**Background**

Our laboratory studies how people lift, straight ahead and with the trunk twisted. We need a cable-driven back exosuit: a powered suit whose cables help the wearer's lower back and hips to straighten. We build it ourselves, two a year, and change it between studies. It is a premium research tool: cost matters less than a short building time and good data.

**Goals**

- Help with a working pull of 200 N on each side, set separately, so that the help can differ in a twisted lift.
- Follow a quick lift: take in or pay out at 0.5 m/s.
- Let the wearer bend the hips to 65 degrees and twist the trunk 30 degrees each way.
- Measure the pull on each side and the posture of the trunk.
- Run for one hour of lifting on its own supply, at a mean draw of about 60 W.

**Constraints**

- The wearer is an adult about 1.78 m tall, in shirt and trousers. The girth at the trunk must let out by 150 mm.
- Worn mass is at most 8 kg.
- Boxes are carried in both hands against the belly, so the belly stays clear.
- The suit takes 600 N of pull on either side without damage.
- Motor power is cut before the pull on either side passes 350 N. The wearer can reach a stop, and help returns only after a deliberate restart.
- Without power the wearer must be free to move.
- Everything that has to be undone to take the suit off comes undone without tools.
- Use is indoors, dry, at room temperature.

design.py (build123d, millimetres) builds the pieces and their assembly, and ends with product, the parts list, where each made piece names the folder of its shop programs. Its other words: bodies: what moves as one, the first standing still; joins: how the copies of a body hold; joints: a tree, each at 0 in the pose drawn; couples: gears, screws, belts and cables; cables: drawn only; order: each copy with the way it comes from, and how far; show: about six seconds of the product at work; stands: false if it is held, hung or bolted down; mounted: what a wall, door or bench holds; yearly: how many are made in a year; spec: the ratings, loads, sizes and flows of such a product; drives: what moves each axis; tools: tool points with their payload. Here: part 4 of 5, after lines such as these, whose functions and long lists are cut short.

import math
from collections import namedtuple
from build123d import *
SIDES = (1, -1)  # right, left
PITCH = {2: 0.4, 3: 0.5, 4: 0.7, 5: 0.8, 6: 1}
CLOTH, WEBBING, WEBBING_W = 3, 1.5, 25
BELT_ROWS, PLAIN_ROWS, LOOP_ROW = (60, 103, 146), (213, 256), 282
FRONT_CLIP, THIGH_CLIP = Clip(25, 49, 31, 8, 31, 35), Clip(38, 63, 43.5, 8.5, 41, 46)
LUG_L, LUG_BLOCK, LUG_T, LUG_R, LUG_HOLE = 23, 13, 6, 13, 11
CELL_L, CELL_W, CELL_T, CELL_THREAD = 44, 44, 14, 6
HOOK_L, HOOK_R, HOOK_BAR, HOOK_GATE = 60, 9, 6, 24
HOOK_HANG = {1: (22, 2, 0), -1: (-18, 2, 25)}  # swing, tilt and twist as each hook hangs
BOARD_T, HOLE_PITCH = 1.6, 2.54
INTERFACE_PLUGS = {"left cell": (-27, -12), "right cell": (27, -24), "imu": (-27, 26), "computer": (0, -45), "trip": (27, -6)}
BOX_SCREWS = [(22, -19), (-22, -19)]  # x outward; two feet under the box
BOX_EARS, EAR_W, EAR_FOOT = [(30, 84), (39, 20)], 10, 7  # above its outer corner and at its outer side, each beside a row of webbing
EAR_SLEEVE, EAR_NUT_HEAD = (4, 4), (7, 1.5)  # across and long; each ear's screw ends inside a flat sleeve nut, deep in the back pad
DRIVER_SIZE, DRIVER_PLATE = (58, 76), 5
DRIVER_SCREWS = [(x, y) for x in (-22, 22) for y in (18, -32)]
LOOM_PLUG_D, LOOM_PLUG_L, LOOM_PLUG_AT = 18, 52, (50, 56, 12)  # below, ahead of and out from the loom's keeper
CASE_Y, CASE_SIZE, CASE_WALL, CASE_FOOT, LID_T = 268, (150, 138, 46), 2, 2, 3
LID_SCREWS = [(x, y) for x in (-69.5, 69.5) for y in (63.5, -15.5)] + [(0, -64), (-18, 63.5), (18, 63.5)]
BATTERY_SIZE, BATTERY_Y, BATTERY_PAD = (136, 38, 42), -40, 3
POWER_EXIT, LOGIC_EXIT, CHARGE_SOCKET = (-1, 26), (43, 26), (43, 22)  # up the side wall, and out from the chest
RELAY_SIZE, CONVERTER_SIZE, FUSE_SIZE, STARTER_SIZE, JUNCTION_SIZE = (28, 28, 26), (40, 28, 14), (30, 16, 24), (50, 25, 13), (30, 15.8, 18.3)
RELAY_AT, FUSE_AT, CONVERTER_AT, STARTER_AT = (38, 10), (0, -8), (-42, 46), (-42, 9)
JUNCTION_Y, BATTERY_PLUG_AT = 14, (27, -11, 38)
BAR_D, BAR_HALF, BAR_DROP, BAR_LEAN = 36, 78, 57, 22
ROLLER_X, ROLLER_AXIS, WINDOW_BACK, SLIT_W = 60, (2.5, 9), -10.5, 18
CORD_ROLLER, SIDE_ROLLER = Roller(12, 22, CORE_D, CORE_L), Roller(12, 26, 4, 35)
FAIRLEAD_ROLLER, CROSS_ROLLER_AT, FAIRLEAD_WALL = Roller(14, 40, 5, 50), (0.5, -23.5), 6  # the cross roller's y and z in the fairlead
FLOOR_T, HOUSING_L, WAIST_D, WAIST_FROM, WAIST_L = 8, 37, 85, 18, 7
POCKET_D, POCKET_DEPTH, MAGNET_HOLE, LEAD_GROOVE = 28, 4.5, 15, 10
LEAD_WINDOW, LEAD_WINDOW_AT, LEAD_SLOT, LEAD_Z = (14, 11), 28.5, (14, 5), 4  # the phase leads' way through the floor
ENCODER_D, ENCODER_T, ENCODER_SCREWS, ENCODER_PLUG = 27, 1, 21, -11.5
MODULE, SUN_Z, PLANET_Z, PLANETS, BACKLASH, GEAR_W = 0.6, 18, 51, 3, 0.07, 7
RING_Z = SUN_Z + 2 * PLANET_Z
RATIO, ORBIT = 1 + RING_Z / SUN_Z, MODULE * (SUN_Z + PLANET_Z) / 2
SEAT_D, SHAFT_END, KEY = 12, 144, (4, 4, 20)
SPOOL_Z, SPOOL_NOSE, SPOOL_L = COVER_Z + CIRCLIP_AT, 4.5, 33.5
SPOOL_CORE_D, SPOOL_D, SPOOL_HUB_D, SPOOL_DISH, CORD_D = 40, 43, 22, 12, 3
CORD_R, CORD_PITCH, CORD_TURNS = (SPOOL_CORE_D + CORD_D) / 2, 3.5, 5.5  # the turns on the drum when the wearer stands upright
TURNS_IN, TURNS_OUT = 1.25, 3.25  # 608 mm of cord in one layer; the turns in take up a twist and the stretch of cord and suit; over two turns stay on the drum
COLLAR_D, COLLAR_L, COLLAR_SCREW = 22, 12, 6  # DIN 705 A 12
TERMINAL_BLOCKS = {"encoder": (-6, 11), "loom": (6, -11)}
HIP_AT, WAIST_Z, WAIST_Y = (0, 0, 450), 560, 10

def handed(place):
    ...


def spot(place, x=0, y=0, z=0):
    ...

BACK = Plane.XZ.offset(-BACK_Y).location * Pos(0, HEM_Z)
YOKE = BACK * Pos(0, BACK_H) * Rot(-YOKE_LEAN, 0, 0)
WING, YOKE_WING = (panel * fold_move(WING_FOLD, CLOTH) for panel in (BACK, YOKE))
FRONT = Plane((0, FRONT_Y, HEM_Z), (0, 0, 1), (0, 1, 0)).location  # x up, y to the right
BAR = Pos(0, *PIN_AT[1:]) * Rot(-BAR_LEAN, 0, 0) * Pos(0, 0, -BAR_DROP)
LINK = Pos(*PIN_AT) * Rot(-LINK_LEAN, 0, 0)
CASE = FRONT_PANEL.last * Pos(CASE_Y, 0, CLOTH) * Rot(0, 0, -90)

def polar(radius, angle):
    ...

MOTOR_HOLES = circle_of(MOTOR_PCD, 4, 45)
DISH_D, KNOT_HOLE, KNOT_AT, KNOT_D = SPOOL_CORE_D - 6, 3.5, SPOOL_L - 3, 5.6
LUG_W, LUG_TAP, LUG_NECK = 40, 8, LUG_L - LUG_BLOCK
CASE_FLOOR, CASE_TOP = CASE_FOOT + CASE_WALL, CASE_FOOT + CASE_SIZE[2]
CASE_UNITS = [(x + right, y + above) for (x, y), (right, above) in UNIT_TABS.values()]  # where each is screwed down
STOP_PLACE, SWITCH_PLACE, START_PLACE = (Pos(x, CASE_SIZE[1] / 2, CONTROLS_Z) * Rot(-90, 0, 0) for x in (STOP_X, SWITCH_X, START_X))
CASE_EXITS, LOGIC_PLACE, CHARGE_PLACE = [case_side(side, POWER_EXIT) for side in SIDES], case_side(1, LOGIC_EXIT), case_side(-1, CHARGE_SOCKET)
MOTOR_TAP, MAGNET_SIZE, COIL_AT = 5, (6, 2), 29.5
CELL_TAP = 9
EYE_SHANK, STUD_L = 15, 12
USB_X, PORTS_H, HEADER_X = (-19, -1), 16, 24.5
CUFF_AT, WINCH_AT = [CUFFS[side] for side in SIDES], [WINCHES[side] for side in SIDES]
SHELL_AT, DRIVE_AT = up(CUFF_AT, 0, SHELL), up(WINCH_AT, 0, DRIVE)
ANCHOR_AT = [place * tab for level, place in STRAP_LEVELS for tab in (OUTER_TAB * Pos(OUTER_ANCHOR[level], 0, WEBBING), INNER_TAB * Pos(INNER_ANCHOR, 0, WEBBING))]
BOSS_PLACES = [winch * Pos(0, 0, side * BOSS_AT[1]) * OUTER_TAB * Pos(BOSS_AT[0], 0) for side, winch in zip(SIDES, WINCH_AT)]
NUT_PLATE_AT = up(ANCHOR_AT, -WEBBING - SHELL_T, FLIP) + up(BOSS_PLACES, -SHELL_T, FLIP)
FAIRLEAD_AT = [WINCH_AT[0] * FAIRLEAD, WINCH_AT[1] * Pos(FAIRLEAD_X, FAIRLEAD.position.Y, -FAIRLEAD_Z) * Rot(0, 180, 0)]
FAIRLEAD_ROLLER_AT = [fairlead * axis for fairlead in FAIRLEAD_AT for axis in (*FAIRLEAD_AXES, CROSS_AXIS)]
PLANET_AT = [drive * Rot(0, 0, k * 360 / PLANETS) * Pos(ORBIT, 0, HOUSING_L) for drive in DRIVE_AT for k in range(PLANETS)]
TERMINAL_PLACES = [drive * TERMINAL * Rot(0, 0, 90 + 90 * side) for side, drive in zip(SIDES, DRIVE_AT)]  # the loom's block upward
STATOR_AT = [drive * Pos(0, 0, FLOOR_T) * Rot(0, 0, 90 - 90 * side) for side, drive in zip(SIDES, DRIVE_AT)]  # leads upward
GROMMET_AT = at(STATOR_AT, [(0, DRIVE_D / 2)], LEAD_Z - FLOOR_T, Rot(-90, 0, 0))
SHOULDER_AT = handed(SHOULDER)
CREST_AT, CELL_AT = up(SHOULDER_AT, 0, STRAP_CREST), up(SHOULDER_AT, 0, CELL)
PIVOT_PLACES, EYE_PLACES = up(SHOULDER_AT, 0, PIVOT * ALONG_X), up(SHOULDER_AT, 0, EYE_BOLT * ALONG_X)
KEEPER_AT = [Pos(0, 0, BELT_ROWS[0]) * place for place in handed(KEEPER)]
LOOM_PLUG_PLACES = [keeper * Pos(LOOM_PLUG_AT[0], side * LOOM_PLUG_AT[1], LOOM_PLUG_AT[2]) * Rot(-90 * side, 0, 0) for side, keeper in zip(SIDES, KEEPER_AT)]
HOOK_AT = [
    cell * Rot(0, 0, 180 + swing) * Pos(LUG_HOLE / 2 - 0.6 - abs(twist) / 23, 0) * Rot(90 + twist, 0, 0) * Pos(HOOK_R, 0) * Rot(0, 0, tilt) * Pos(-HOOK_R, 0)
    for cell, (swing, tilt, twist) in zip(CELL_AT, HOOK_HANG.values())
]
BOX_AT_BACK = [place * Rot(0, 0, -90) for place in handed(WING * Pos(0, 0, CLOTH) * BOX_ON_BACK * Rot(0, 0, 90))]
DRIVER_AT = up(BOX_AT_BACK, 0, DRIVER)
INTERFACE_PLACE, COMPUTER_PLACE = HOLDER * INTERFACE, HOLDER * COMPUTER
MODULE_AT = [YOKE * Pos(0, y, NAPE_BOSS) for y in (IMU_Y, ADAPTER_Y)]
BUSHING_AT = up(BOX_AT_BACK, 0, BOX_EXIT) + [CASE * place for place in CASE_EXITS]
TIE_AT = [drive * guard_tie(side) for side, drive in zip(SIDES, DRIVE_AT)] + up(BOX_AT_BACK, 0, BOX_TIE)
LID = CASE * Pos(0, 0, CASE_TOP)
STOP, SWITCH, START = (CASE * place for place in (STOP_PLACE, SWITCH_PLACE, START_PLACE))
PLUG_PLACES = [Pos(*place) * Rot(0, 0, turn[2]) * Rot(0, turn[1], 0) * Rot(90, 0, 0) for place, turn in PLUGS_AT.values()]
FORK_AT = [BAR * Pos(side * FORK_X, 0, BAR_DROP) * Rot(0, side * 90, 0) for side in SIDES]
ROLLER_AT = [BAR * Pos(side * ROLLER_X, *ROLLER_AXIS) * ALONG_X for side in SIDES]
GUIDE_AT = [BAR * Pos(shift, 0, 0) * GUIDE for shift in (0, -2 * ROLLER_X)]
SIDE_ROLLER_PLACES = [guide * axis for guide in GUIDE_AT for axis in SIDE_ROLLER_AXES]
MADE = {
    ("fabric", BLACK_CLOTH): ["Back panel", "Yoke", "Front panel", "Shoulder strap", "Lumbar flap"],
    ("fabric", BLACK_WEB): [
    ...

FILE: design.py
STANDARD = {
    "ISO7380 M3x6": ["Driver screw, thread lock"],
    "ISO7380 M3x10": ["Strap screw, nylon patch", "Boss screw, nylon patch"],
    "ISO7380 M3x12": ["Block screw, thread lock"],
    "ISO7380 M3x16": ["Ear screw"],
    "ISO10642 M4x12": ["Saddle screw, nylon patch"],
    "ISO7380 M4x16": ["Inner plate screw, thread lock", "Outer plate screw, thread lock", "Housing screw, thread lock"],
    "ISO7380 M4x18": ["Motor screw, thread lock"],
    "ISO7380 M4x35": ["Fork bolt"],
    "ISO7380 M5x20": ["Base bolt, nylon patch"],
    "ISO7380 M6x20": ["Pivot screw, thread lock"],
    "ISO4762 M3x20": ["Cover screw, thread lock"],
    "ISO4762 M3x25": ["Guard screw, thread lock"],
    "ISO4762 M3x30": ["Flange screw"],
    "ISO7045 M2x4": ["Encoder screw, thread lock"],
    "ISO4026 M6x6": ["Collar screw, thread lock"],
    "ISO7089 M5": ["Base washer"],
    "ISO4035 M8x1": ["Charge socket nut"],
    "ISO10511 M3": ["Flange nut"],
    "ISO10511 M4": ["Fork nut"],
    "TAPPING 2.2x6.5": ["Module screw", "Computer screw", "Terminal screw"],
    "TAPPING 2.9x9.5": ["Unit screw", "Interface screw"],
    "TAPPING 2.9x13": ["Holder screw", "Box screw", "Case screw", "Lid screw"],
    "INSERT M4x8": ["Saddle insert", "Inner insert", "Outer insert"],
    "INSERT M6x12": ["Eye insert"],
    "CLINCH M5": ["Clinch nut"],
    "BEARING 625": ["Planet bearing inner", "Planet bearing outer"],
    "BEARING 6902": ["Main bearing inner", "Main bearing outer"],
    "BEARING 608": ["Nose bearing inner", "Nose bearing outer"],
    "SWITCH rocker": ["Main switch"],
    "JACK 5.5x2.1": ["Charge socket"],
}


def thread(d, start, end, male=False):
    return {"male": male, "d": d, "pitch": PITCH.get(d, 1), "from": list(start), "to": list(end)}


def unit(name, material, finish, grams, **more):
    return {"bought": name, "material": material, "finish": finish, "grams": grams, **more}


FORM = "jointed foam dress form, 1.78 m adult, friction hips and waist"
MOTOR = "brushless outrunner motor 7210, 110 KV, 24 V 300 W, 0.8 N m, shaft 6 with flat"
PI = "single-board computer Raspberry Pi 4 B, 5 V 3 A"
VESC = "three-phase motor controller 60 V 50 A, USB, differential encoder input, motor thermistor input"
E_STOP = "emergency stop button 16 mm, 30 mm head, twist release, 2 NC"
EYE = "eye bolt M6 x 15 with captive D-ring, stainless A4, 100 kg"
HOOK = "snap hook DIN 5299 C 60 x 6, zinc-plated steel, working load 120 kg"
PIVOT_UNIT = "spherical plain bearing GE 6, 6 x 14 x 6, stainless, lined, 3.6 kN"
START_UNIT = "panel push button 12 mm, momentary, flush, 2 A"
CORD = "braided nylon cord 3 mm, 2 kN, 1.7 m"
FRONT_UNIT, THIGH_UNIT = (f"side-release clip with a ladder lock, for {size.strap} mm webbing, acetal" for size in (FRONT_CLIP, THIGH_CLIP))
UNITS = {
    "Form right leg": unit(FORM, "foam", "#4d5a74 plastic", 500, prop=True),
    "Form left leg": unit(FORM, "foam", "#4d5a74 plastic", 500, prop=True),
    "Form pelvis": unit(FORM, "foam", "#4d5a74 plastic", 800, prop=True),
    "Form chest": unit(FORM, "foam", "#5c5e61 plastic", 1800, prop=True),
    "Motor stator": unit(MOTOR, "aluminium 7075", "black anodised", 40, threads=[thread(4, (x, y, 0), (x, y, MOTOR_TAP)) for x, y in MOTOR_HOLES]),
    "Motor windings": unit(MOTOR, "copper on silicon steel", "copper", 115),
    "Motor rotor": unit(MOTOR, "aluminium and steel", "grey anodised", 80),
    "Winding thermistor": unit("NTC thermistor 10 k, B 3435, insulated flat head 4 x 6, 150 C, with two leads", "epoxy", "black plastic", 0.2),
    "Encoder magnet": unit("neodymium disc magnet 6 x 2, magnetised across its diameter", "neodymium", "nickel", 0.4),
    "Bore circlip": unit("bore circlip DIN 472 28 x 1.2, groove 29.4 x 1.3", "spring steel", "blackened spring steel", 1.8),
    "Spool key": unit("parallel key DIN6885 A 4 x 4 x 20, steel C45", "steel C45", "bright steel", 2.4),
    "Shaft collar": unit(
        "set screw collar DIN 705 A 12 x 22 x 12, aluminium",
        "aluminium",
        "aluminium",
        8,
        threads=[thread(COLLAR_SCREW, (SEAT_D / 2, 0, COLLAR_L / 2), (COLLAR_D / 2, 0, COLLAR_L / 2))],
    ),
    "Wound cord right": unit(CORD, "nylon cord", "black rubber", 10),
    "Wound cord left": unit(CORD, "nylon cord", "black rubber", 10),
    "Fairlead pin": unit("hardened dowel pin 5 m6 x 50, stainless C1, ISO 8734", "stainless steel 420", "stainless steel", 7.6),
    "Side roller pin": unit("hardened dowel pin 4 m6 x 35, stainless C1, ISO 8734", "stainless steel 420", "stainless steel", 3.4),
    "Loom tie": unit("cable tie 3.6 x 140, nylon, 180 N", "pa66", "black plastic", 0.6, flexible=True),
    "Side buckle": unit("ladder-lock buckle 25 mm, acetal", "pom", "black plastic", 4),
    "Front clip socket": unit(FRONT_UNIT, "pom", "black plastic", 3.2),
    "Front clip plug": unit(FRONT_UNIT, "pom", "black plastic", 2.8),
    "Thigh buckle socket": unit(THIGH_UNIT, "pom", "black plastic", 6.4),
    "Thigh buckle plug": unit(THIGH_UNIT, "pom", "black plastic", 5.6),
    "Pivot ring": unit(PIVOT_UNIT, "stainless steel", "stainless steel", 2.6),
    "Pivot ball": unit(PIVOT_UNIT, "stainless steel", "stainless steel", 1.5),
    "Pivot spacer": unit("spacer sleeve 6.2 x 8 x 6, stainless A2", "stainless steel", "stainless steel", 1),
    "Load cell": unit(
        "S-type load cell 500 N, safe overload 750 N, M6, 2 mV/V",
        "aluminium",
        "aluminium",
        65,
        threads=[thread(CELL_THREAD, (way * CELL_L / 2, 0, 0), (way * (CELL_L / 2 - CELL_TAP), 0, 0)) for way in SIDES],
    ),
    "Lug stud, thread lock": unit(
        "threaded stud DIN976 M6 x 12, stainless A2",
        "stainless steel",
        "stainless steel",
        2.2,
        threads=[thread(CELL_THREAD, (0, 0, -STUD_L / 2), (0, 0, STUD_L / 2), True)],
    ),
    "Ear nut": unit(
        "open sleeve nut M3 (post of a binding screw), sleeve 4 x 4, slotted flat head 7 x 1.5, stainless A2, with thread lock",
        "stainless steel",
        "stainless steel",
        0.5,
        threads=[thread(3, (0, 0, EAR_NUT_HEAD[1]), (0, 0, -EAR_SLEEVE[1]))],
    ),
    "Lead grommet": unit("oval rubber grommet for a slot 14 x 5", "rubber", "black rubber", 0.4),
    "Eye bolt, thread lock": unit(EYE, "stainless steel", "stainless steel", 14, threads=[thread(CELL_THREAD, (0, 0, 0), (0, 0, -EYE_SHANK), True)]),
    "D-ring": unit(EYE, "stainless steel", "stainless steel", 8),
    "Cord hook": unit(HOOK, "steel", "bright steel", 25),
    "Hook gate": unit(HOOK, "steel", "bright steel", 5),
    "Inertial sensor": unit("9-axis inertial sensor module BNO055, I2C, 3.3 V", "FR4", "#27409c plastic", 3),
    "Bus buffer": unit("I2C bus buffer module, 3.3 V", "FR4", "#1c6b3c plastic", 3),
    "Computer": unit(PI, "FR4", "#2c6b45 plastic", 22),
    "Computer sockets": unit(PI, "steel", "nickel", 20),
    "Computer header": unit(PI, "pa6", "black plastic", 4),
    "Motor driver": unit(VESC, "aluminium", "black anodised", 72, threads=[thread(3, (x, y, 0), (x, y, DRIVER_PLATE - 0.5)) for x, y in DRIVER_SCREWS]),
    "Motor driver capacitors": unit(VESC, "aluminium", "aluminium", 13),
    "Power plug": unit("two-pole power plug and socket, 50 A", "pa6", "red plastic", 9),
    "Loom plug": unit("keyed in-line plug and socket with locking ring, 3 power poles 25 A and 10 signal poles", "pa6", "black plastic", 22),
    "Lead bushing": unit("strain relief bushing, hole 12.7 x 11.4, flat cord 7.2 x 3.8", "pa6", "black plastic", 2),
    "Logic lead bushing": unit("strain relief bushing, hole 11.1 x 9.9, flat cord 7.6 x 2.6", "pa6", "black plastic", 1.2),
    "Battery": unit(
        "lithium polymer battery 6S 22.2 V 3.3 Ah 30 C, with protection board (balancing, 40 A) and thermistor",
        "lithium polymer",
        "#26476e plastic",
        500,
    ),
    "Motor relay": unit("relay 24 V coil 1.6 W with diode, 70 A contact, with fixing tab", "pa6", "black plastic", 36),
    "Converter": unit("potted DC-DC converter 24 V to 5 V 5 A", "aluminium", "aluminium", 28),
    "Fuse holder": unit("two-way mini blade fuse holder with common feed, 30 A and 3 A fuses", "pa6", "black plastic", 16),
    "Soft starter": unit("solid-state battery switch 60 V 100 A with soft start, push-button latch and enable input", "aluminium", "black anodised", 30),
    "Start button body": unit(START_UNIT, "stainless steel 304", "stainless steel", 5, threads=[{**thread(12, (0, 0, 0), (0, 0, -12), True), "pitch": 0.75}]),
    "Start button": unit(START_UNIT, "stainless steel 304", "stainless steel", 0.8),
    "Start button nut": unit(START_UNIT, "nickel brass", "nickel", 1.1, threads=[{**thread(12, (0, 0, -CASE_WALL), (0, 0, -CASE_WALL - 3)), "pitch": 0.75}]),
    "Negative junction": unit("lever splicing connector, 10 wires to 4 mm2, 32 A", "polycarbonate", "#d9772b plastic", 11),
    "Emergency stop button body": unit(E_STOP, "pa6", "black plastic", 5, threads=[thread(16, (0, 0, -9.5), (0, 0, -0.5), True)]),
    "Emergency stop button head": unit(E_STOP, "pa6", "red plastic", 6),
    "Emergency stop button nut": unit(E_STOP, "pa6", "grey plastic", 1.5, threads=[thread(16, (0, 0, -5.9), (0, 0, -2))]),
    "Emergency stop button contacts": unit(E_STOP, "pa6", "grey plastic", 5),
    "Encoder terminal": unit("terminal block, 5 poles, pcb 2.54 mm, 0.5 mm2, 6 A", "pa6", "#6fc46a plastic", 2),
    "Loom terminal": unit("terminal block, 8 poles, pcb 2.54 mm, 0.5 mm2, 6 A", "pa6", "#6fc46a plastic", 3),
}
PIECES = {
    **{name: {"folder": name.lower().replace(" ", "_"), "material": material, "finish": finish} for (material, finish), names in MADE.items() for name in names},
    **{name: {"bought": size, **({"finish": "stainless steel"} if size.startswith("ISO") else {})} for size, names in STANDARD.items() for name in names},
    **UNITS,
}
PIECES["Eye lug"]["threads"] = [thread(CELL_THREAD, (LUG_L, 0, 0), (LUG_L - LUG_TAP, 0, 0))]


# ================================================================ Bodies, joints and joins
def share(name, k, each=1):
    """The copies of a piece on side k (0 right, 1 left), if each side has so many."""
    return [one(name, n) for n in range(k * each, (k + 1) * each)]


def one(name, k):
    return f"{name}-{k + 1}"


def every(counts):
    return [copy for name, count in counts.items() for copy in share(name, 0, count)]


def xyz(vector):
    return [round(v, 4) for v in Vector(vector)]


def way(place, x=0, y=0, z=1):
    return xyz((spot(place, x, y, z) - spot(place)).normalized())


def hinge(name, on, moves, place, axis=(0, 0, 1), **more):
    return {"name": name, "type": "hinge", "on": on, "moves": moves, "at": xyz(spot(place)), "axis": way(place, *axis), **more}


HANDS = list(enumerate(("right", "left")))
FORM_LEGS = ["Form right leg-1", "Form left leg-1"]
VEST = every({
    "Back panel": 1, "Yoke": 1, "Neck binding": 1, "Armhole binding": 2, "Yoke binding": 2, "Hem band": 1, "Belt row": 3, "Webbing row": 2, "Loop row": 1, "Lumbar flap": 1,
    "Back stiffener": 1, "Back pad": 1, "Chest pad": 1, "Side buckle": 6, "Side strap": 6, "Front clip socket": 6, "Front clip plug": 6, "Clip tab": 3,
    "Loom keeper": 2, "Loom plug": 2, "Front panel": 1, "Front stiffener": 1, "Shoulder strap": 2, "Loop patch": 2, "Shoulder spreader": 2, "Shoulder pad": 2,
    "Shoulder mount": 2, "Saddle insert": 8, "Saddle screw, nylon patch": 8, "Pivot ring": 2, "Eye insert": 2, "Eye bolt, thread lock": 2, "D-ring": 2,
    "Anchor strap": 2, "Nape carrier": 1, "Inertial sensor": 1, "Bus buffer": 1, "Module screw": 4, "Controller holder": 1, "Holder screw": 4, "Computer": 1,
    "Computer sockets": 1, "Computer header": 1, "Computer screw": 4, "Interface board": 1, "Interface screw": 4, "Driver box right": 1, "Driver box left": 1, "Motor driver": 2, "Motor driver capacitors": 2,
    "Driver screw, thread lock": 8, "Box screw": 4, "Ear screw": 4, "Ear nut": 4, "Power plug": 3, "Lead bushing": 4, "Logic lead bushing": 1, "Negative junction": 1, "Charge socket": 1, "Charge socket nut": 1, "Battery case": 1, "Case screw": 4, "Battery": 1, "Motor relay": 1, "Converter": 1, "Fuse holder": 1, "Unit screw": 4,
    "Soft starter": 1, "Start button body": 1, "Start button nut": 1,
    "Case lid": 1, "Battery pad": 1, "Lid screw": 7, "Main switch": 1, "Emergency stop button body": 1, "Emergency stop button head": 1, "Emergency stop button nut": 1,
    "Emergency stop button contacts": 1, "Hanger strap right": 1, "Hanger strap left": 1, "Hanger link": 2,
})
BODIES = {
    "thighs": FORM_LEGS,
    "pelvis": ["Form pelvis-1"],
    "trunk": ["Form chest-1"] + VEST + share("Loom tie", 1, 2),
    "start button": ["Start button-1"],
    "seat bar": every({"Bar half right": 1, "Bar half left": 1, "Bar core": 1, "Side roller pin": 4, "Flange screw": 2, "Flange nut": 2, "Fork bolt": 2, "Fork nut": 2}),
}
JOINTS = [
    hinge("hips", "thighs", "pelvis", Pos(HIP_AT), (-1, 0, 0), range=[-5, 74], holds_by=["Form pelvis-1", FORM_LEGS[0]]),
    hinge("waist", "pelvis", "trunk", Pos(0, WAIST_Y, WAIST_Z), range=[-35, 35], holds_by=["Form chest-1", "Form pelvis-1"]),
    hinge("bar swing", "trunk", "seat bar", FORK_AT[0], slack=True),
    hinge("start", "trunk", "start button", START, (0, 0, -1), type="slide", range=[0, 1.5]),
]
COUPLES, DRIVES = [], []
MOTOR_RATED, MOTOR_KV, MOTOR_RPM, GEAR_YIELD = 0.8, 110, 2160, 0.93  # N m, rpm a volt, under load at 22.2 V
CURRENT_LIMIT = 10  # A, set in the drivers; it is what bounds the peak torque
MOTOR_PEAK = CURRENT_LIMIT * 60 / (2 * math.pi * MOTOR_KV)
for k, hand in HANDS:
    spool, rotor, axis = f"{hand} spool", f"{hand} rotor", (0, 0, SIDES[k])  # a positive turn pays cord out
    BODIES[f"{hand} roller"] = share("Cord roller", k)
    BODIES[f"{hand} cell"] = share("Hook gate", k) + [
        one(name, k) for name in ("Load cell", "Eye lug", "Lug stud, thread lock", "Pivot spacer", "Pivot ball", "Pivot screw, thread lock", "Cord hook")
    ]
    BODIES[spool] = [f"Spool {hand}-1", f"Wound cord {hand}-1"] + [
        one(name, k) for name in ("Carrier shaft", "Main bearing inner", "Nose bearing inner", "Spool key", "Shaft collar", "Collar screw, thread lock")
    ]
    BODIES[spool] += [copy for name in ("Planet pin", "Planet spacer", "Planet bearing inner") for copy in share(name, k, PLANETS)]
    BODIES[rotor] = [one(name, k) for name in ("Motor rotor", "Sun gear", "Encoder magnet")]
    # The cord is tied to the wearer's length. After each start the winch winds in at 20 N until its load cell feels it, and that is its zero.
    JOINTS += [
        hinge(spool, "thighs", spool, DRIVE_AT[k], axis, range=[-360 * TURNS_IN, 360 * TURNS_OUT]), hinge(rotor, "thighs", rotor, DRIVE_AT[k], axis),
        hinge(f"{hand} roller", "seat bar", f"{hand} roller", ROLLER_AT[k]),
        hinge(f"{hand} cell", "trunk", f"{hand} cell", PIVOT_PLACES[k], type="ball", slack=True),
    ]
    for name, body, places, each in (("Fairlead roller", "thighs", FAIRLEAD_ROLLER_AT, 3), ("Side roller", "seat bar", SIDE_ROLLER_PLACES, 2)):
        for n in range(k * each, (k + 1) * each):
            roller = f"{hand} {name.lower()} {n % each + 1}"
            BODIES[roller] = share(name, n)
            JOINTS.append(hinge(roller, body, roller, places[n]))
    COUPLES.append({"follows": rotor, "drive": spool, "ratio": RATIO, "between": [one("Sun gear", k), one("Planet gear", k * PLANETS)], "planet": True})
    for n in range(k * PLANETS, (k + 1) * PLANETS):
        planet = f"{hand} planet {n % PLANETS + 1}"
        BODIES[planet] = [one("Planet gear", n), one("Planet bearing outer", n)]
        JOINTS.append(hinge(planet, spool, planet, PLANET_AT[n], axis))
        COUPLES.append(
            {
                "follows": planet,
                "drive": spool,
                "ratio": -RING_Z / PLANET_Z,
                "between": [one("Planet gear", n), one("Sun gear" if n % PLANETS else "Ring gear", k)],
                "planet": True,
            }
        )
    DRIVES.append(
        {
            "joint": spool, "by": [one("Motor stator", k), one("Motor rotor", k)], "rated": round(MOTOR_RATED * RATIO * GEAR_YIELD, 1),
            "peak": round(MOTOR_PEAK * RATIO * GEAR_YIELD, 1), "speed": round(MOTOR_RPM * 6 / RATIO), "brake": False,
        }
    )


def joined(how, host, guests):
    return [[guest, host, how] for guest in guests]


# "tie" on a buckle or the D-ring: webbing that a ladder lock pinches, or that is sewn round the bar
# "press" on an insert: it is melted in with a hot tip
# "press" on a grommet: it is soft, and larger than its slot
JOINS = [
    *joined("sew", "Back panel-1", every({"Yoke": 1, "Armhole binding": 2, "Hem band": 1, "Belt row": 3, "Webbing row": 2, "Loop row": 1})),
    *joined("sew", "Yoke-1", every({"Neck binding": 1, "Yoke binding": 2, "Shoulder strap": 2, "Nape carrier": 1})),
    *joined("sew", "Front panel-1", every({"Shoulder strap": 2, "Clip tab": 3})),
    *joined("sew", "Hem band-1", every({"Hanger strap right": 1, "Hanger strap left": 1})),
    ["Lumbar flap-1", "Belt row-1", "sew"],
    *joined("solder", "Computer-1", ["Computer sockets-1", "Computer header-1"]),
    ["Back pad-1", "Back stiffener-1", "sew"],
    ["Chest pad-1", "Front stiffener-1", "sew"],
    ["Battery pad-1", "Case lid-1", "glue"],
    ["Bar core-1", "Bar half right-1", "glue"],
    ["Main switch-1", "Battery case-1", "snap"],
    ["Logic lead bushing-1", "Battery case-1", "snap"],
    ["Negative junction-1", "Battery case-1", "glue"],
    *[[one("Belt row", n // 2), one("Side buckle", n), "sew"] for n in range(2 * len(BELT_ROWS))],
    *[[one("Side strap", n), one("Side buckle", n), "tie"] for n in range(2 * len(BELT_ROWS))],
    *[[one("Side strap", n), one("Front clip plug", n), "sew"] for n in range(2 * len(BELT_ROWS))],
    *[[one("Clip tab", n // 2), one("Front clip socket", n), "sew"] for n in range(2 * len(BELT_ROWS))],
]
for k, hand in HANDS:
    shell = f"Thigh shell {hand}-1"
    JOINS += [
        *joined("sew", one("Shoulder strap", k), [one(name, k) for name in ("Loop patch", "Anchor strap")]),
        [one("Shoulder pad", k), one("Shoulder spreader", k), "glue"],
        [one("Pivot ring", k), one("Shoulder mount", k), "glue"],
        [one("Grease shield", k), one("Ring gear", k), "glue"],
        [one("D-ring", k), one("Eye bolt, thread lock", k), "linked"],
        [one("D-ring", k), one("Anchor strap", k), "tie"],
        [one("Cord hook", k), one("Eye lug", k), "linked"],
        [one("Bore circlip", k), one("Gear cover", k), "snap"],
        [one("Lead bushing", k), f"Driver box {hand}-1", "snap"],
        [one("Lead bushing", 2 + k), "Battery case-1", "snap"],
        [one("Lead grommet", k), one("Motor housing", k), "press"],
        [one("Loom tie", k), f"Drive guard {hand}-1", "tie"],
        [one("Loom tie", 2 + k), f"Driver box {hand}-1", "tie"],
        *joined("glue", f"Winch base {hand}-1", share("Fairlead pin", k, 3)),
        *joined("glue", f"Bar half {hand}-1", share("Side roller pin", k, 2)),
        [one("Winding thermistor", k), one("Motor windings", k), "glue"],
        [one("Loom keeper", k), one("Side strap", k), "sew"],
        [f"Hanger strap {hand}-1", one("Hanger link", k), "sew"],
        *joined("press", one("Shoulder mount", k), share("Saddle insert", k, 4) + share("Eye insert", k)),
        *joined("press", f"Winch base {hand}-1", share("Inner insert", k, 5) + share("Outer insert", k, 4)),
        *joined("press", one("Backing plate", k), share("Clinch nut", k, 4)),
        *joined("glue", one("Thigh pad", k), [shell, one("Pad facing", k)]),
        *[[one("Buckle tab", n), one("Thigh buckle socket", n), "sew"] for n in (2 * k, 2 * k + 1)],
        *[[one(strap, k), one("Thigh buckle plug", 2 * k + n), "tie"] for n, strap in enumerate(("Upper thigh strap", "Lower thigh strap"))],
        *joined("glue", one("Motor rotor", k), [one("Sun gear", k), one("Encoder magnet", k)]),
        *joined("press", one("Carrier shaft", k), share("Planet pin", k, PLANETS) + [one("Main bearing inner", k), one("Nose bearing inner", k)]),
        *[[one("Planet bearing outer", n), one("Planet gear", n), "press"] for n in range(k * PLANETS, (k + 1) * PLANETS)],
        [one("Main bearing outer", k), one("Gear cover", k), "press"],
        [f"Wound cord {hand}-1", f"Spool {hand}-1", "tie"],
        *joined("solder", one("Terminal board", k), [one("Encoder terminal", k), one("Loom terminal", k)]),
    ]


# ================================================================ Order of assembly
DOWN = (0, 0, -1)


def put(names, place=None, side=(0, 0, 1), travel=30):
    step = {"put": [names] if isinstance(names, str) else names}
    return step if place is None else {**step, "from": way(place, *side), "travel": travel}


def laid(name, how="threaded"):
    return {"put": [name], "in_place": how}


def group(name, *steps):
    return {"group": name, "steps": list(steps)}


def bearing(name, n):
    return [one(f"{name} bearing {ring}", n) for ring in ("outer", "inner")]


def clip(name, n):
    return [one(f"{name} {half}", n) for half in ("socket", "plug")]


def winch_steps(k, hand):
    """Built up along the spool's axis, from the motor housing to the outer plate."""
    drive, planets = DRIVE_AT[k], range(k * PLANETS, (k + 1) * PLANETS)
    rollers, pins = share("Fairlead roller", k, 3), share("Fairlead pin", k, 3)
    return [
        *[group(f"planet {n + 1}", put(one("Planet gear", n)), put(bearing("Planet", n), drive, DOWN, 10)) for n in planets],
        group(
            f"{hand} carrier", put(one("Carrier shaft", k)), put(share("Planet spacer", k, PLANETS), drive, DOWN, 10),
            *[put(f"@planet {n + 1}", drive, DOWN, 15) for n in planets], put(share("Planet pin", k, PLANETS), drive, DOWN, 20),
        ),
        group(
            f"{hand} motor", put([one(name, k) for name in ("Motor stator", "Motor windings", "Motor rotor")]),
            put([one("Encoder magnet", k), one("Winding thermistor", k)], drive, DOWN, 10),
        ),
        group(f"{hand} ring", put(one("Ring gear", k)), put(one("Grease shield", k), drive, DOWN, 10)),
        group(f"{hand} cover", put(one("Gear cover", k)), put(bearing("Main", k), drive, travel=14), put(one("Bore circlip", k), drive, travel=6)),
        group(  # the carrier stands on a 9 mm post between its planets, and a tube presses each bearing on by its inner ring
            f"{hand} output",
            put(f"@{hand} carrier"),
            put(f"@{hand} cover", drive, travel=105),
            put(one("Spool key", k), drive, (1, 0, 0), 10),
            put(f"Spool {hand}-1", drive, travel=90),
            laid(f"Wound cord {hand}-1", "wound"),
            put(one("Shaft collar", k), drive, travel=50),
            put(one("Collar screw, thread lock", k), drive, (1, 0, 0), 10),
            put(bearing("Nose", k), drive, travel=40),
        ),
        group(
            f"{hand} outer side", put(one("Bearing block", k)), put(one("Outer plate", k), drive, travel=10),
            put(share("Block screw, thread lock", k, 2), drive, travel=15),
        ),
        group(
            f"{hand} base", put(f"Winch base {hand}-1"), put(rollers[:2], FAIRLEAD_AT[k], travel=20), put(pins[:2], FAIRLEAD_AT[k], (0, -1, 0), 55),
            put(rollers[2], FAIRLEAD_AT[k], DOWN, 20), put(pins[2], FAIRLEAD_AT[k], (SIDES[k], 0, 0), 55),
            put(share("Inner insert", k, 5), drive, DOWN, 12), put(share("Outer insert", k, 4), drive, travel=12),
        ),
        group(f"{hand} terminals", put(one("Terminal board", k)), put([one("Encoder terminal", k), one("Loom terminal", k)], TERMINAL_PLACES[k], travel=12)),
        group(
            f"{hand} winch",
            put(one("Motor housing", k)),
            put(one("Lead grommet", k), GROMMET_AT[k], travel=10),
            put(one("Encoder board", k), drive, DOWN, 10),
            put(share("Encoder screw, thread lock", k, 2), drive, DOWN, 12),
            put(f"@{hand} motor", drive, travel=45),
            put(one("Inner plate", k), drive, DOWN, 10),
            put(share("Housing screw, thread lock", k, 3) + share("Motor screw, thread lock", k, 4), drive, DOWN, 22),
            put(f"@{hand} ring", drive, travel=15),
            put(one("Sun gear", k), drive, travel=15),
            put(f"@{hand} output", drive, travel=15),  # the gears are greased first
            put(share("Cover screw, thread lock", k, 3), drive, travel=25),
            put(f"Drive guard {hand}-1", drive, travel=100),
            put(share("Guard screw, thread lock", k, 3), drive, travel=75),
            laid(one("Loom tie", k), "tied"),
            put(f"@{hand} terminals", TERMINAL_PLACES[k], travel=15),
            put(share("Terminal screw", k, 2), TERMINAL_PLACES[k], travel=15),
            put(f"@{hand} base", drive, (1, 0, 0), 40),
            put(share("Inner plate screw, thread lock", k, 5), drive, DOWN, 20),
            put(f"@{hand} outer side", drive, travel=40),
            put(share("Outer plate screw, thread lock", k, 4), drive, travel=20),
        ),
    ]


def cuff_steps(k, hand):
    shell, straps = SHELL_AT[k], [one("Upper thigh strap", k), one("Lower thigh strap", k)]
    return [
        *[group(f"tab {n + 1}", put(clip("Thigh buckle", n)), laid(one("Buckle tab", n))) for n in (2 * k, 2 * k + 1)],
        group(f"{hand} backing", put(one("Backing plate", k)), put(share("Clinch nut", k, 4), shell, DOWN, 8)),
        group(
            f"{hand} cuff",
            put(f"Thigh shell {hand}-1"),
            *[put(f"@tab {n + 1}", ANCHOR_AT[2 * n + 1], travel=15) for n in (2 * k, 2 * k + 1)],
            *map(laid, straps),
            *[
                step
                for n in range(4 * k, 4 * k + 4)
                for step in (
                    put(one("Strap anchor", n), ANCHOR_AT[n], travel=10), put(one("Nut plate", n), NUT_PLATE_AT[n], travel=10),
                    put(share("Strap screw, nylon patch", n, 2), ANCHOR_AT[n], travel=15),
                )
            ],
            put(one("Shell boss", k), BOSS_PLACES[k], travel=10),
            put(one("Nut plate", 8 + k), NUT_PLATE_AT[8 + k], travel=10),
            put(share("Boss screw, nylon patch", k, 2), BOSS_PLACES[k], travel=15),
            put(f"@{hand} backing", shell, DOWN, 10),
            put(f"@{hand} winch", shell, travel=20),
            put(share("Base washer", k, 4), shell, travel=25),
            put(share("Base bolt, nylon patch", k, 4), shell, travel=25),
            put(one("Thigh pad", k), shell, DOWN, 40),
            put(one("Pad facing", k), shell, DOWN, 40),
        ),
        put(f"@{hand} cuff", CUFF_AT[k], DOWN, 380),
    ]


def shoulder_steps(k, hand):
    cell, crest = CELL_AT[k], CREST_AT[k]
    return [
        group(f"{hand} cell", put(one("Eye lug", k)), put(one("Lug stud, thread lock", k), cell, (1, 0, 0), 15), put(one("Load cell", k), cell, (1, 0, 0), 15)),
        group(
            f"{hand} mount",
            put(one("Shoulder mount", k)),
            put(share("Saddle insert", k, 4), crest, DOWN, 12),
            put(f"@{hand} cell", cell, (-1, 0, 0), 45),
            put(one("Pivot spacer", k), cell, (1, 0, 0), 20),
            put([one("Pivot ring", k), one("Pivot ball", k)], cell, (1, 0, 0), 15),
            put(one("Pivot screw, thread lock", k), cell, (1, 0, 0), 25),
            put(one("Eye insert", k), EYE_PLACES[k], travel=15),
            put([one("Eye bolt, thread lock", k), one("D-ring", k)], EYE_PLACES[k], travel=20),
        ),
        group(
            f"{hand} driver",
            put(f"Driver box {hand}-1"),
            put([one("Motor driver", k), one("Motor driver capacitors", k)], DRIVER_AT[k], (0, 1, 0), 95),
            put(share("Driver screw, thread lock", k, 4), DRIVER_AT[k], DOWN, 18),
            put(one("Lead bushing", k), BUSHING_AT[k], travel=12),
            laid(one("Loom tie", 2 + k), "tied"),
        ),
    ]


def roller_steps(k):
    guide = GUIDE_AT[k]
    return [put(one("Cord roller", k), guide, DOWN, 35), put(share("Side roller", k, 2), guide, DOWN, 25), put(share("Side roller pin", k, 2), guide, (0, 1, 0), 40)]


def hook_steps(k):
    """The hook's bow is swung into the lug's eye, and its gate springs shut; here the gate comes straight into its place."""
    hook, tilt = HOOK_AT[k], HOOK_HANG[SIDES[k]][1]
    swing = {"at": xyz(spot(hook, HOOK_R)), "axis": way(hook), "angle": 120 - tilt}
    return [{**put(one("Cord hook", k), hook * Rot(0, 0, -tilt), (1, 0, 0), 35), "turn": swing}, put(one("Hook gate", k), hook, (0, 1, 0), 15)]


def vest_steps():
    """The cloth is sewn first; what is stiff is screwed on afterwards, mostly from inside."""
    wings, yoke_wings = handed(WING), handed(YOKE_WING)
    steps = [
        put("Back panel-1"),
        *[put(f"@belt {n + 1}", BACK, (0, -1, 0), BELT_ROWS[n] + 30) for n in (2, 1, 0)],
        put("Yoke-1", YOKE, (0, 1, 0), 20),
        put("Neck binding-1", YOKE, travel=20),
        put(every({"Hem band": 1, "Webbing row": 2, "Loop row": 1}), BACK, travel=30),
        *[put(one(name, k), places[k], travel=15) for name, places in (("Armhole binding", wings), ("Yoke binding", yoke_wings)) for k in (0, 1)],
        put("Lumbar flap-1", BACK, travel=25),
        put("Nape carrier-1", YOKE, DOWN, 15),
        put("Back stiffener-1", BACK, DOWN, 30),
        put("Back pad-1", BACK, DOWN, 30),
    ]
    for k, hand in HANDS:
        steps += [put(one(name, k), SHOULDER_AT[k], travel=15) for name in ("Shoulder strap", "Loop patch")]
    steps += [put("Front panel-1", FRONT, DOWN, 10), put("Front stiffener-1", CASE, DOWN, 10), put("Chest pad-1", CASE, DOWN, 10)]
    steps += [put(f"@front clips {n + 1}", FRONT, travel=15) for n in range(len(BELT_ROWS))]
    for k, hand in HANDS:
        steps += [
            put(f"@{hand} mount", CREST_AT[k], (-0.6, 0, 1), 50),
            put(one("Shoulder spreader", k), CREST_AT[k], DOWN, 12),
            put(share("Saddle screw, nylon patch", k, 4), CREST_AT[k], DOWN, 20),
            put(one("Shoulder pad", k), CREST_AT[k], DOWN, 15),
            laid(one("Anchor strap", k)),
            put(f"@{hand} driver", BOX_AT_BACK[k], travel=15),
            put(share("Box screw", k, len(BOX_SCREWS)), BOX_AT_BACK[k], DOWN, 18),
            put(share("Ear screw", k, len(BOX_EARS)), BOX_AT_BACK[k], travel=35),
            put(share("Ear nut", k, len(BOX_EARS)), BOX_AT_BACK[k], DOWN, 10),
        ]
    return steps + [
        put(["Inertial sensor-1", "Bus buffer-1"], YOKE, travel=10),
        put(share("Module screw", 0, 4), YOKE, travel=12),
        put("@controller", BACK, travel=15),
        put(share("Holder screw", 0, 4), BACK, DOWN, 18),
        put("@power", CASE, travel=15),
        put(share("Case screw", 0, 4), CASE, DOWN, 18),
    ]


# The cords and wires are laid as their ends come within reach, and are no steps here
ORDER = [
    put(FORM_LEGS + ["Form pelvis-1", "Form chest-1"]),
    *[step for k, hand in HANDS for step in winch_steps(k, hand) + cuff_steps(k, hand) + shoulder_steps(k, hand)],
    group(
        "controller",
        put("Controller holder-1"),
        put(["Computer-1", "Computer sockets-1", "Computer header-1"], COMPUTER_PLACE, (0, -1, 0), 95),
        put(share("Computer screw", 0, 4), COMPUTER_PLACE, travel=12),
        put("Interface board-1", INTERFACE_PLACE, travel=12),
        put(share("Interface screw", 0, 4), INTERFACE_PLACE, travel=14),
    ),
    group("lid", put("Case lid-1"), put("Battery pad-1", LID, DOWN, 10)),
    group(
        "power",
        put("Battery case-1"),
        put("Charge socket-1", CASE * CHARGE_PLACE, travel=15),
        put("Charge socket nut-1", CASE * CHARGE_PLACE, DOWN, 13),
        put(["Battery-1", "Motor relay-1", "Converter-1", "Fuse holder-1", "Soft starter-1"], CASE, travel=50),
        put(share("Unit screw", 0, len(CASE_UNITS)), CASE, travel=50),
        *[put(one("Lead bushing", n), BUSHING_AT[n], travel=12) for n in (2, 3)],
        put("Logic lead bushing-1", CASE * LOGIC_PLACE, travel=12),
        put("Main switch-1", SWITCH, travel=25),
        put(["Start button body-1", "Start button-1"], START, travel=30),
        put("Start button nut-1", START, DOWN, 22),
        put(["Emergency stop button body-1", "Emergency stop button head-1"], STOP, travel=15),
        put("Emergency stop button nut-1", STOP, DOWN, 15),
        put("Emergency stop button contacts-1", STOP, DOWN, 15),
        put("Negative junction-1", CASE, travel=50),  # its levers are shut on their seven wires before it is stuck down
        put("Power plug-3", CASE, travel=25),
        put("@lid", CASE, travel=40),
        put(share("Lid screw", 0, len(LID_SCREWS)), CASE, travel=14),
    ),
    *[group(f"belt {n + 1}", put(share("Side buckle", n, 2)), laid(one("Belt row", n))) for n in range(len(BELT_ROWS))],
    *[
        group(f"front clips {n + 1}", put(clip("Front clip", 2 * n) + clip("Front clip", 2 * n + 1)), laid(one("Clip tab", n)))
        for n in range(len(BELT_ROWS))
    ],
    group("vest", *vest_steps()),
    put("@vest", Location(), travel=540),
    *[laid(copy) for copy in share("Side strap", 0, 6)],
    *[laid(copy, "tied") for copy in share("Loom keeper", 0, 2)],
    group("left bar half", put("Bar half left-1"), *roller_steps(1)),
    group(
        "bar",
        put("Bar half right-1"),
        *roller_steps(0),
        put("Bar core-1", BAR, (-1, 0, 0), 90),
        put("@left bar half", BAR, (-1, 0, 0), 90),
        put(share("Flange screw", 0, 2), BAR, (1, 0, 0), 32),
        put(share("Flange nut", 0, 2), BAR, (-1, 0, 0), 10),
        put(share("Hanger link", 0, 2), LINK, travel=25),
        *[step for k in (0, 1) for step in (put(one("Fork bolt", k), FORK_AT[k], travel=40), put(one("Fork nut", k), FORK_AT[k], DOWN, 12))],
    ),
    put("@bar", Location(), (0, -1, 0), 60),
    laid("Hanger strap right-1"),
    laid("Hanger strap left-1"),
    put(share("Power plug", 0, 2), Location(), (0, -1, 0), 40),
    *[put(one("Loom plug", k), KEEPER_AT[k], travel=30) for k in (0, 1)],
    *hook_steps(0),
    *hook_steps(1),
]


# ================================================================ Cords and wiring
def on(place, *points):
    return [spot(place, *point) for point in points]


def headings(points):
    """The way that a smooth line takes through each of its points."""
    pulls = [(b - a) / (b - a).length ** 2 for a, b in zip(points, points[1:])]
    return [(before + after).normalized() for before, after in zip([Vector()] + pulls, pulls + [Vector()])]

def leads(d, colours, *runs, across=(1, 0, 0), heads=None, tails=None):
    """Wires side by side, one for each colour. A run is a body and the points on it; each wire may have a head and a tail of its own."""
    bodies, middle = zip(*[(body, Vector(point)) for body, *points in runs for point in points])
    sideways, spread, cables, none = Vector(across), [], [], [[]] * len(colours)
    for ahead in headings(middle):
        sideways = (sideways - ahead * sideways.dot(ahead)).normalized()
        spread.append(sideways * 1.05 * d)
    for k, (colour, head, tail) in enumerate(zip(colours, heads or none, tails or none)):
        line = head + [point + step * (k - (len(colours) - 1) / 2) for point, step in zip(middle, spread)] + tail
        through = zip(bodies[:1] * len(head) + bodies + bodies[-1:] * len(tail), line, headings(line))
        cables.append({"d": d, "finish": f"{colour} rubber", "through": [[body, xyz(point), xyz(ahead)] for body, point, ahead in through]})
    return cables


GREY, BLUE, VIOLET = "#9a9c9e", "#2437b0", "#7a3f9c"
CORD_OFF = SPOOL_Z + KNOT_AT - CORD_TURNS * CORD_PITCH  # where the cord leaves the drum
CORD_WRAPS = [  # with the wearer upright: from and to which angle the cord lies on each roller, and where along it
    {"cross": (-74, -107, 0), "fairlead": (174, 205, -8.5), "side": (10, -19, -6), "bar": (-59, -89, -3.5)},
    {"cross": (-74, -102, 1), "fairlead": (172, 253, -10.5), "side": (80, 5, -5), "bar": (-52, -89, 3)},
]
CORD_ON_BACK = [(46, 135), (64, 176), (86, 199), (101, 226)]  # inboard of the box's upper ear, where it also lies when taut
CORD_KNOT = (7, 24)  # across and along the knot that ties it to the hook
PIN_TOP = BOARD_T + 8.5  # of a header, or of a plug in its socket
SOCKET_TOP = DRIVER_PLATE + 2 + BOARD_T + 7
CELL_LEADS = [
    [
        (140, -104, 996), (139, -119, 975), (122, -125, 951), (96, -124, 926), (73, -122, 899), (65, -118, 863), (70, -118, 820),
        (101, -124, 803), (131, -130, 790), (137, -138, 765), (115, -146, 747), (80, -151, 744), (52, -164, 757), (40, -190, 795),
    ],
    [
        (-158, -103, 997), (-172, -104, 972), (-166, -102, 945), (-149, -98, 901), (-147, -106, 860), (-114, -122, 837), (-88, -134, 820),
        (-99, -146, 778), (-87, -152, 746), (-58, -158, 742), (-42, -184, 790),
    ],
]
USB_LEADS = [
    [(-24, -150, 672), (-17, -152, 630), (19, -150, 608), (59, -152, 637), (78, -156, 683)],
    [(-37, -146, 684), (-52, -146, 639), (-85, -146, 613), (-114, -150, 631), (-113, -155, 674)],
]
POWER_LEADS = [([(112, -112, 636)], [(182, -55, 590)]), ([(-88, -122, 640)], [(-146, -108, 566), (-176, -62, 580)])]  # before and behind the plug
LOOMS = [  # on the back, and on the thigh
    (
        [(104, -144, 674), (101, -136, 625), (115, -133, 582), (146, -116, 564), (172, -86, 578), (177, -48, 600)],
        [(190, 12, 530), (196, -40, 492), (190, -84, 450), (166, -120, 397), (120, -153, 368), (72, -180, 348)],
    ),
    (
        [(-104, -146, 674), (-128, -132, 635), (-160, -100, 605), (-176, -48, 600)],
        [(-196, 14, 520), (-212, -32, 446), (-248, -85, 392), (-272, -126, 354), (-262, -160, 334), (-232, -182, 352), (-180, -178, 384)],
    ),
]
BATTERY_FACE = BATTERY_Y + BATTERY_SIZE[1] / 2
RELAY_TOP, FUSE_TOP, CONVERTER_TOP, STARTER_TOP, JUNCTION_TOP = (
    CASE_FLOOR + size[2] for size in (RELAY_SIZE, FUSE_SIZE, CONVERTER_SIZE, STARTER_SIZE, JUNCTION_SIZE)
)
PORTS = [(5.5 * column, JUNCTION_Y + row, JUNCTION_TOP) for row in (-3, 3) for column in range(-2, 3)]  # of the junction, one wire in each
TO_STARTER = [[(-58, -1, 24), (-55, 1, STARTER_TOP)], [(59, 0, 29), (54, 7, 38), (30, 11, 43), (-20, 12, 42), (-44, 10, 31), (-49, 8, STARTER_TOP)]]
TO_JUNCTION = [[(-52, 3, 29), (-30, 9, 34), (-14, 11, 32), PORTS[0]], [(60, 3, 31), (55, 15, 38), (26, 17, 38), (13, 17, 31), PORTS[9]]]
SWITCH_TABS, START_TABS = on(SWITCH_PLACE, (3.5, 0, -17), (-3.5, 0, -17)), on(START_PLACE, (2.5, 0, -23), (-2.5, 0, -23))
STOP_TABS = on(STOP_PLACE, *[(x, y, -34) for y in (6.65, -6.65) for x in (-4.4, 4.4)])  # the first contact, then the second


def round_roller(place, size, start, end, along):
    return on(place, *[(*polar((size.d + CORD_D) / 2, angle), along) for angle in (start, (start + end) / 2, end)])


def pull_cord(k):
    """From the drum through the fairlead, round the seat bar's rollers, under the lumbar flap and a box, and up to the other shoulder."""
    side, height, wraps = SIDES[k], CLOTH + 3.2 + k * 3.05, CORD_WRAPS[k]
    fairlead = round_roller(FAIRLEAD_ROLLER_AT[3 * k + 2], FAIRLEAD_ROLLER, *wraps["cross"]) + round_roller(FAIRLEAD_ROLLER_AT[3 * k], FAIRLEAD_ROLLER, *wraps["fairlead"])
    bar = round_roller(SIDE_ROLLER_PLACES[2 * k + 1], SIDE_ROLLER, *wraps["side"]) + round_roller(ROLLER_AT[k], CORD_ROLLER, *wraps["bar"])
    under_box = [(-side * p.X, p.Y, p.Z) for p in on(WING, *[(*point, CLOTH + 4) for point in CORD_ON_BACK])]
    cell, bow = f"{HANDS[1 - k][1]} cell", spot(HOOK_AT[1 - k], HOOK_L - HOOK_BAR)
    knot = [bow + (Vector(under_box[-1]) - bow).normalized() * along for along in (CORD_KNOT[1], 0)]
    return leads(CORD_KNOT[0], ["black"], (cell, *knot)) + leads(
        CORD_D,
        ["black"],
        ("thighs", spot(DRIVE_AT[k], CORD_R, 0, CORD_OFF), *fairlead),
        ("seat bar", *bar, spot(BAR, side * (ROLLER_X - 6), WINDOW_BACK + 4, BAR_D / 2 + 3)),
        ("trunk", *on(BACK, (side * 18, 20, height + 2), (0, 80, height), (-side * 22, 108, height)), *under_box),
        (cell, *knot),
    )


def thigh_wiring(k):
    """The loom, with the three phases, the thermistor's pair and the encoder's cable, and the encoder's own wires."""
    side, drive, terminal = SIDES[k], DRIVE_AT[k], TERMINAL_PLACES[k]
    (back, thigh), keeper, plug = LOOMS[k], KEEPER_AT[k], LOOM_PLUG_PLACES[k]
    (near, far), high = TERMINAL_BLOCKS.values(), BOARD_T + 2.8

    def to_plug(drop, out):
        """From the tie on the drive to the plug at the hip; 'out' is its place in the ties and in the plug."""
        on_thigh = on(TIE_AT[k], (out, 0, -4), (out, 0, 5)) + [Vector(point) - (0, 0, drop) for point in thigh[::-1]]
        loop = on(keeper, (98 + drop, side * 70, 26), (80 + drop, side * (104 + drop), 18))
        return ("thighs", *on_thigh), ("trunk", *loop, *on(plug, (out + 3, 0, LOOM_PLUG_L / 2 + 12), (out, 0, LOOM_PLUG_L / 2)))

    def to_driver(x, drop, out):
        """From the plug through the keeper and the box's tie to the driver's socket at x."""
        hanging = [Vector(point) - (0, 0, drop) for point in (*back, *on(keeper, (46, -side * 19, 9), (46, side * 19, 9)))]
        socket = on(DRIVER_AT[k], (side * x / 2, -15, SOCKET_TOP + 26 + out), (side * x, -3, SOCKET_TOP + 13), (side * x, -2, SOCKET_TOP))
        return "trunk", spot(plug, out, 0, -LOOM_PLUG_L / 2), *hanging[::-1], *on(TIE_AT[2 + k], (out, 0, -5), (out, 0, 4)), *socket

    to_board = on(terminal, (far[0], far[1] - 3.1, high), (far[0], -26, high)) + on(drive, (-55, side * 44, 14), (-40, side * 54, 22))
    beside_phases = ((2, COIL_AT, 6.2), (4.8, 30.5, 3), (5.4, 33, -2.8), (5.4, 38, LEAD_Z - FLOOR_T), (5.4, 50, LEAD_Z - FLOOR_T))
    round_board = [(side * 32, -4, 4), (side * 30, -12, 10), (side * 14, -4, 16), (near[0] + side * 6, 16, 14), (near[0], 22, 8)]
    return [
        *leads(
            3,
            ["black"] * 3,
            ("thighs", *on(STATOR_AT[k], (0, 23, 2.5), (0, 30, -0.8), (0, 37, LEAD_Z - FLOOR_T), (0, 50, LEAD_Z - FLOOR_T))),
            ("thighs", *on(drive, (-5, side * 63, 11), (-22, side * 60, 28))),
            *to_plug(0, -1.5),
            across=way(drive, 1, 0, 0),
        ),
        *leads(3, ["black"] * 3, to_driver(14, 0, -1.5), across=way(keeper)),
        *leads(
            0.9,
            ["black"] * 2,
            ("thighs", *on(drive, (-5, side * 65, 8), (-22, side * 63, 26))),
            *to_plug(-2.5, -3.9),
            across=way(drive, 1, 0, 0),
            heads=[on(STATOR_AT[k], *[(edge * side * x, y, z) for x, y, z in beside_phases]) for edge in (-1, 1)],
        ),
        *leads(0.9, ["black"] * 2, to_driver(-4, -2.5, -3.9), across=way(keeper)),
        *leads(4.5, ["black"], ("thighs", *to_board), *to_plug(4, 2.5)),
        *leads(4.5, ["black"], to_driver(2, 4, 2.5)),
        *leads(
            0.9,
            ["red", "black", "yellow", "white", BLUE],
            (
                "thighs",
                *on(drive, *[(x, 0, POCKET_DEPTH / 2) for x in (ENCODER_PLUG, -20, -44, -52)]),
                *on(terminal, *round_board, (near[0], near[1] + 3.1, high)),
            ),
            across=way(drive, 0, 1, 0),
        ),
    ]


def back_wiring(k):
    side, plug, socket = SIDES[k], PLUG_PLACES[k], INTERFACE_PLUGS[("right cell", "left cell")[k]]
    keeper, (before, behind) = KEEPER_AT[k], POWER_LEADS[k]
    usb = on(DRIVER_AT[k], *[(-side * 14, y, SOCKET_TOP + z) for y, z in ((-30, 31), (-12, 28), (-2, 12), (-2, 0))])
    return [
        *leads(
            4,
            [GREY],
            (f"{HANDS[k][1]} cell", spot(CELL_AT[k], LUG_L + 7, 0, CELL_T / 2)),
            ("trunk", *CELL_LEADS[k], *on(INTERFACE_PLACE, (*socket, PIN_TOP + 14), (*socket, PIN_TOP))),
        ),
        *leads(4, [BLUE], ("trunk", *on(COMPUTER_PLACE, *[(USB_X[0], y, BOARD_T + 12 - 8 * k) for y in (-36, -56)]), *USB_LEADS[k], *usb)),
        *leads(
            3.4,
            ["red", "black"],
            ("trunk", *on(BUSHING_AT[k], (0, 0, -17.5), (0, 0, -8), (0, 0, 7)), *before, *on(plug, (-side * 28, 0, 0), (-side * 18.5, 0, 0))),
            across=way(BUSHING_AT[k], 1, 0, 0),
        ),
        *leads(
            3.4,
            ["red", "black"],
            (
                "trunk", *on(plug, (side * 18, 0, 0), (side * 27, 0, 0)), *behind, *on(keeper, (44, -side * 19, 5), (44, side * 19, 5)),
                *on(keeper, (22, side * 44, 15), (-40, side * 66, 16), (-130, side * 92, 8)), (side * 141, 128, 790), (side * 120, 142, 828),
            ),
            across=way(plug, 0, 1, 0),
            tails=[
                on(BUSHING_AT[2 + k], *[(-side * x, 0, z) for z in (18, 6, -7, -10)]) + on(CASE, *inside)
                for x, inside in ((-1.8, TO_STARTER[k]), (1.8, TO_JUNCTION[k]))
            ],
        ),
    ]


def patch_wire(colour, holes):
    """A jumper on the interface board's field of spare holes."""
    start, end = (Vector(column, row) * HOLE_PITCH for column, row in holes)
    return leads(1.4, [colour], ("trunk", *on(INTERFACE_PLACE, *[(p.X, p.Y, BOARD_T + z) for p, z in ((start, 0), (start, 3), ((start + end) / 2, 8), (end, 3), (end, 0))])))


def case_wiring():
    (x, y, z), coil = BATTERY_PLUG_AT, RELAY_AT[0] - RELAY_SIZE[0] / 2
    socket = [(CASE_SIZE[0] / 2 - 13, CHARGE_SOCKET[0] + way * 1.5, CHARGE_SOCKET[1]) for way in SIDES]
    runs = [
        *[(4, colour, (60, BATTERY_FACE, z + up), (56.5, y - 3, z + up), (x + 18, y, z + up)) for colour, up in (("red", -3), ("black", 3))],  # battery to its plug
        (4, "red", (x - 19, y, z - 3), (-2, y + 1, z - 4), (-10, -7, FUSE_TOP)),  # plug to the fuses' feed
        (4, "black", (x - 19, y, z + 3), (-6, -9, 43), (-13, 2, 41), (-12, 14, 33), PORTS[5]),  # plug to the junction
        (4, "red", (5, -3, FUSE_TOP), (11, -1, 36), (24, 1, 38), (31, 2, RELAY_TOP)),  # 30 A fuse to the relay's contact
        (4, "red", (44, 3, RELAY_TOP), (38, 5, 41), (10, 5, 44), (-16, 4, 36), (-23, 4, STARTER_TOP)),  # relay's contact to the soft starter
        (1.6, "red", (-6, -2, FUSE_TOP), (-12, 4, 35), (-30, 30, 32), (-38, 44, 28), SWITCH_TABS[0]),  # 3 A fuse to main switch
        (1.6, "red", (-3, -2, FUSE_TOP), (4, 8, 34), (30, 30, 35), (52, 41, 22), socket[0]),  # 3 A fuse to charge socket
        (1.6, "red", SWITCH_TABS[1], (-45.5, 44, 27), (-45, 38, 24), (-44, 36, CONVERTER_TOP)),  # main switch to converter
        (1.6, "orange", SWITCH_TABS[1], (-44, 40, 31), (-28, 29, 26), (-11, 26, 22), (-5, 29, 21.5), STOP_TABS[0]),  # main switch to the stop's first contact
        (1.6, "orange", STOP_TABS[1], (6, 28, 21), (14, 26, 18), (19, 21, 16), (coil, 20, 15)),  # first contact to the relay's coil
        (1.6, "black", (coil, 13, 18), (19, 13, 23), (12, 12, 29), (6.5, 11, 28), PORTS[3]),  # coil to junction
        (1.6, "black", socket[1], (50, 36, 20), (24, 30, 26), (9, 20, 30), PORTS[8]),  # charge socket to junction
        (1.6, "black", (-26, 36, CONVERTER_TOP), (-22, 30, 27), (-9, 19, 30), PORTS[6]),  # converter to junction
        (1.6, "black", (-21, 17, STARTER_TOP), (-18, 16, 28), (-5, 12, 31), PORTS[2]),  # soft starter to junction
        *[  # start button to the soft starter
            (1.6, VIOLET, tab, tab + (0, -10, 2), (24, 26, 38 + 2 * n), (-14, 24, 40 + 2 * n), (-31 - 3 * n, 20, 29), (-33 - 3 * n, 18, STARTER_TOP))
            for n, tab in enumerate(START_TABS)
        ],
        (1.6, "white", (-27, 18, STARTER_TOP), (-24, 21, 28), (-11, 26, 35), (-5, 29, 35), STOP_TABS[2]),  # its enable input to the stop's second contact
    ]
    return [cable for d, colour, *points in runs for cable in leads(d, [colour], ("trunk", *on(CASE, *points)), across=(1, 2, 3))]


SENSOR_WIRES = ["red", "yellow", "green", "black"]
NAPE_LEAD = [(-21, -92, 1048), (-44, -92, 1062), (-73, -98, 1056), (-100, -106, 1034), (-106, -116, 1000), (-92, -124, 964), (-63, -138, 931), (-41, -166, 907)]
PATCH_WIRES = {"yellow": ((-1.5, 0), (1.5, 7)), "orange": ((-2.5, 2), (-1.5, 10)), BLUE: ((-4.5, -1), (-4.5, 12)), "black": ((2.5, 9), (1.5, 15))}  # from hole to hole
BUS_LEAD = [(-30, -190, 812), (-58, -176, 790), (-60, -168, 755), (-42, -166, 742)]
LOGIC_LEAD = [
    (44, -150, 760), (27, -156, 712), (44, -154, 697), (63, -154, 711), (60, -156, 740), (62, -153, 780), (58, -146, 820), (47, -130, 843),
    (57, -120, 827), (88, -104, 800), (116, -91, 786), (130, -90, 765), (152, -72, 757), (168, -26, 757), (166, 37, 766), (154, 90, 808),
    (145, 124, 850), (124, 134, 882), (104, 139, 900),
]
# Rails. 22.2 V, 3.3 Ah battery -> its plug -> two fuses; every black lead returns through the junction.
#   30 A fuse, motor rail, 22.2 V, 2 x 10 A at full pull and speed: relay contact -> soft starter -> red plugs -> two drivers ->
#     three phases through each loom's plug -> motors, rated 9.2 A. The working pull takes 9 A. The drivers are set to 10 A, which is
#     288 N at the drum, and the controller asks for more than the rated current for 5 s at most;
#   3 A fuse, coil, 70 mA: main switch -> stop button's first contact (opens) -> relay coil;
#   3 A fuse, logic rail, 5 V, 3 A: main switch -> converter -> the computer's header -> interface board (3.3 V, 0.1 A);
#   3 A fuse, charging, 24.6 V, 1.5 A: charge socket -> battery, whose protection board balances the cells. The 0.6 V that is left
#     takes what a winch gives back when the wearer pulls cord out.
# Stop. The soft starter is off when the relay closes, so the relay switches no current on. The start button latches it, and it fills the
#   drivers' capacitors in 50 ms. It drops out when its enable loop opens: the stop button's second contact, then the white wire to the
#   interface board, which opens at 300 N on either cell, when any of a cell lead's four cores is broken or shorted to another, and
#   without logic power. Only the start button restarts it.
# Heat. Each winding's thermistor -> its pair in the loom -> the driver's temperature input. The driver lowers its current from 85 C, gives
#   none at 100 C, and none when the thermistor reads open or shorted. So a held stoop, in which the bell doesn't fan, can't burn the motor.
# Signals. Each driver: USB from the computer. Each encoder: 5 V from its driver, A, B and index -> terminal board's line
#   driver -> loom -> driver. Each load cell: grey lead -> amplifier and converter on the interface board -> SPI.
#   Inertial sensor: I2C -> bus buffer -> interface board -> computer. There is no brake: without power the cords run free.
#   The interface board's five sockets are keyed, and no two have the same number of pins.
CABLES = [
    *[cable for k in (0, 1) for cable in pull_cord(k) + back_wiring(k) + thigh_wiring(k)],
    *case_wiring(),
    *[cable for wire in PATCH_WIRES.items() for cable in patch_wire(*wire)],
    *leads(1.2, SENSOR_WIRES, ("trunk", *on(MODULE_AT[0], (0, -6, BOARD_T + 2.5), (0, -9, 12)), *on(MODULE_AT[1], (0, 5, 12), (0, 2, BOARD_T + 1.1)))),
    *leads(
        1.5,
        SENSOR_WIRES,
        (
            "trunk",
            *on(MODULE_AT[1], (0, -9, BOARD_T + 2.5), (-3, -6, 14)),
            *NAPE_LEAD,
            *on(INTERFACE_PLACE, *[(*INTERFACE_PLUGS["imu"], PIN_TOP + z) for z in (10, 0)]),
        ),
    ),
    *leads(
        1.3,
        SENSOR_WIRES + ["white", "orange", BLUE, VIOLET],
        (
            "trunk",
            *on(INTERFACE_PLACE, *[(*INTERFACE_PLUGS["computer"], PIN_TOP + z) for z in (0, 8)]),
            *BUS_LEAD,
            *on(COMPUTER_PLACE, (-10, -10, 26), (12, -4, 25), (HEADER_X - 2, 6, 18), (HEADER_X, 10, PIN_TOP)),
        ),
    ),
    *leads(
        2.4,
        ["red", "yellow", "white"],
        ("trunk", spot(COMPUTER_PLACE, 36, 14, 22), *LOGIC_LEAD, *on(CASE, *[(x, *LOGIC_EXIT) for x in (-90, -79, -71, -68)])),
        across=(0, 0, -1),
        heads=[
            *[on(COMPUTER_PLACE, (HEADER_X, y, PIN_TOP), (26, y - 4, 20)) for y in (33, 28)],
            on(INTERFACE_PLACE, *[(INTERFACE_PLUGS["trip"][0] + x, INTERFACE_PLUGS["trip"][1] + y, PIN_TOP + z) for x, y, z in ((0, 0, 0), (3, -6, 11), (14, -34, 9))]),
        ],
        tails=[
            *[on(CASE, (-59, LOGIC_EXIT[0] + y, 24), (-56, LOGIC_EXIT[0] + y, CONVERTER_TOP)) for y in (2.5, 0)],
            on(CASE, (-56, 39, 30), (-34, 32, 41), (-6, 23, 42), (4, 27, 37), STOP_TABS[3]),
        ],
    ),
]


# ================================================================ The product
SEAT_R = 124  # of the form's seat about the hips' axis, where the cords cross it
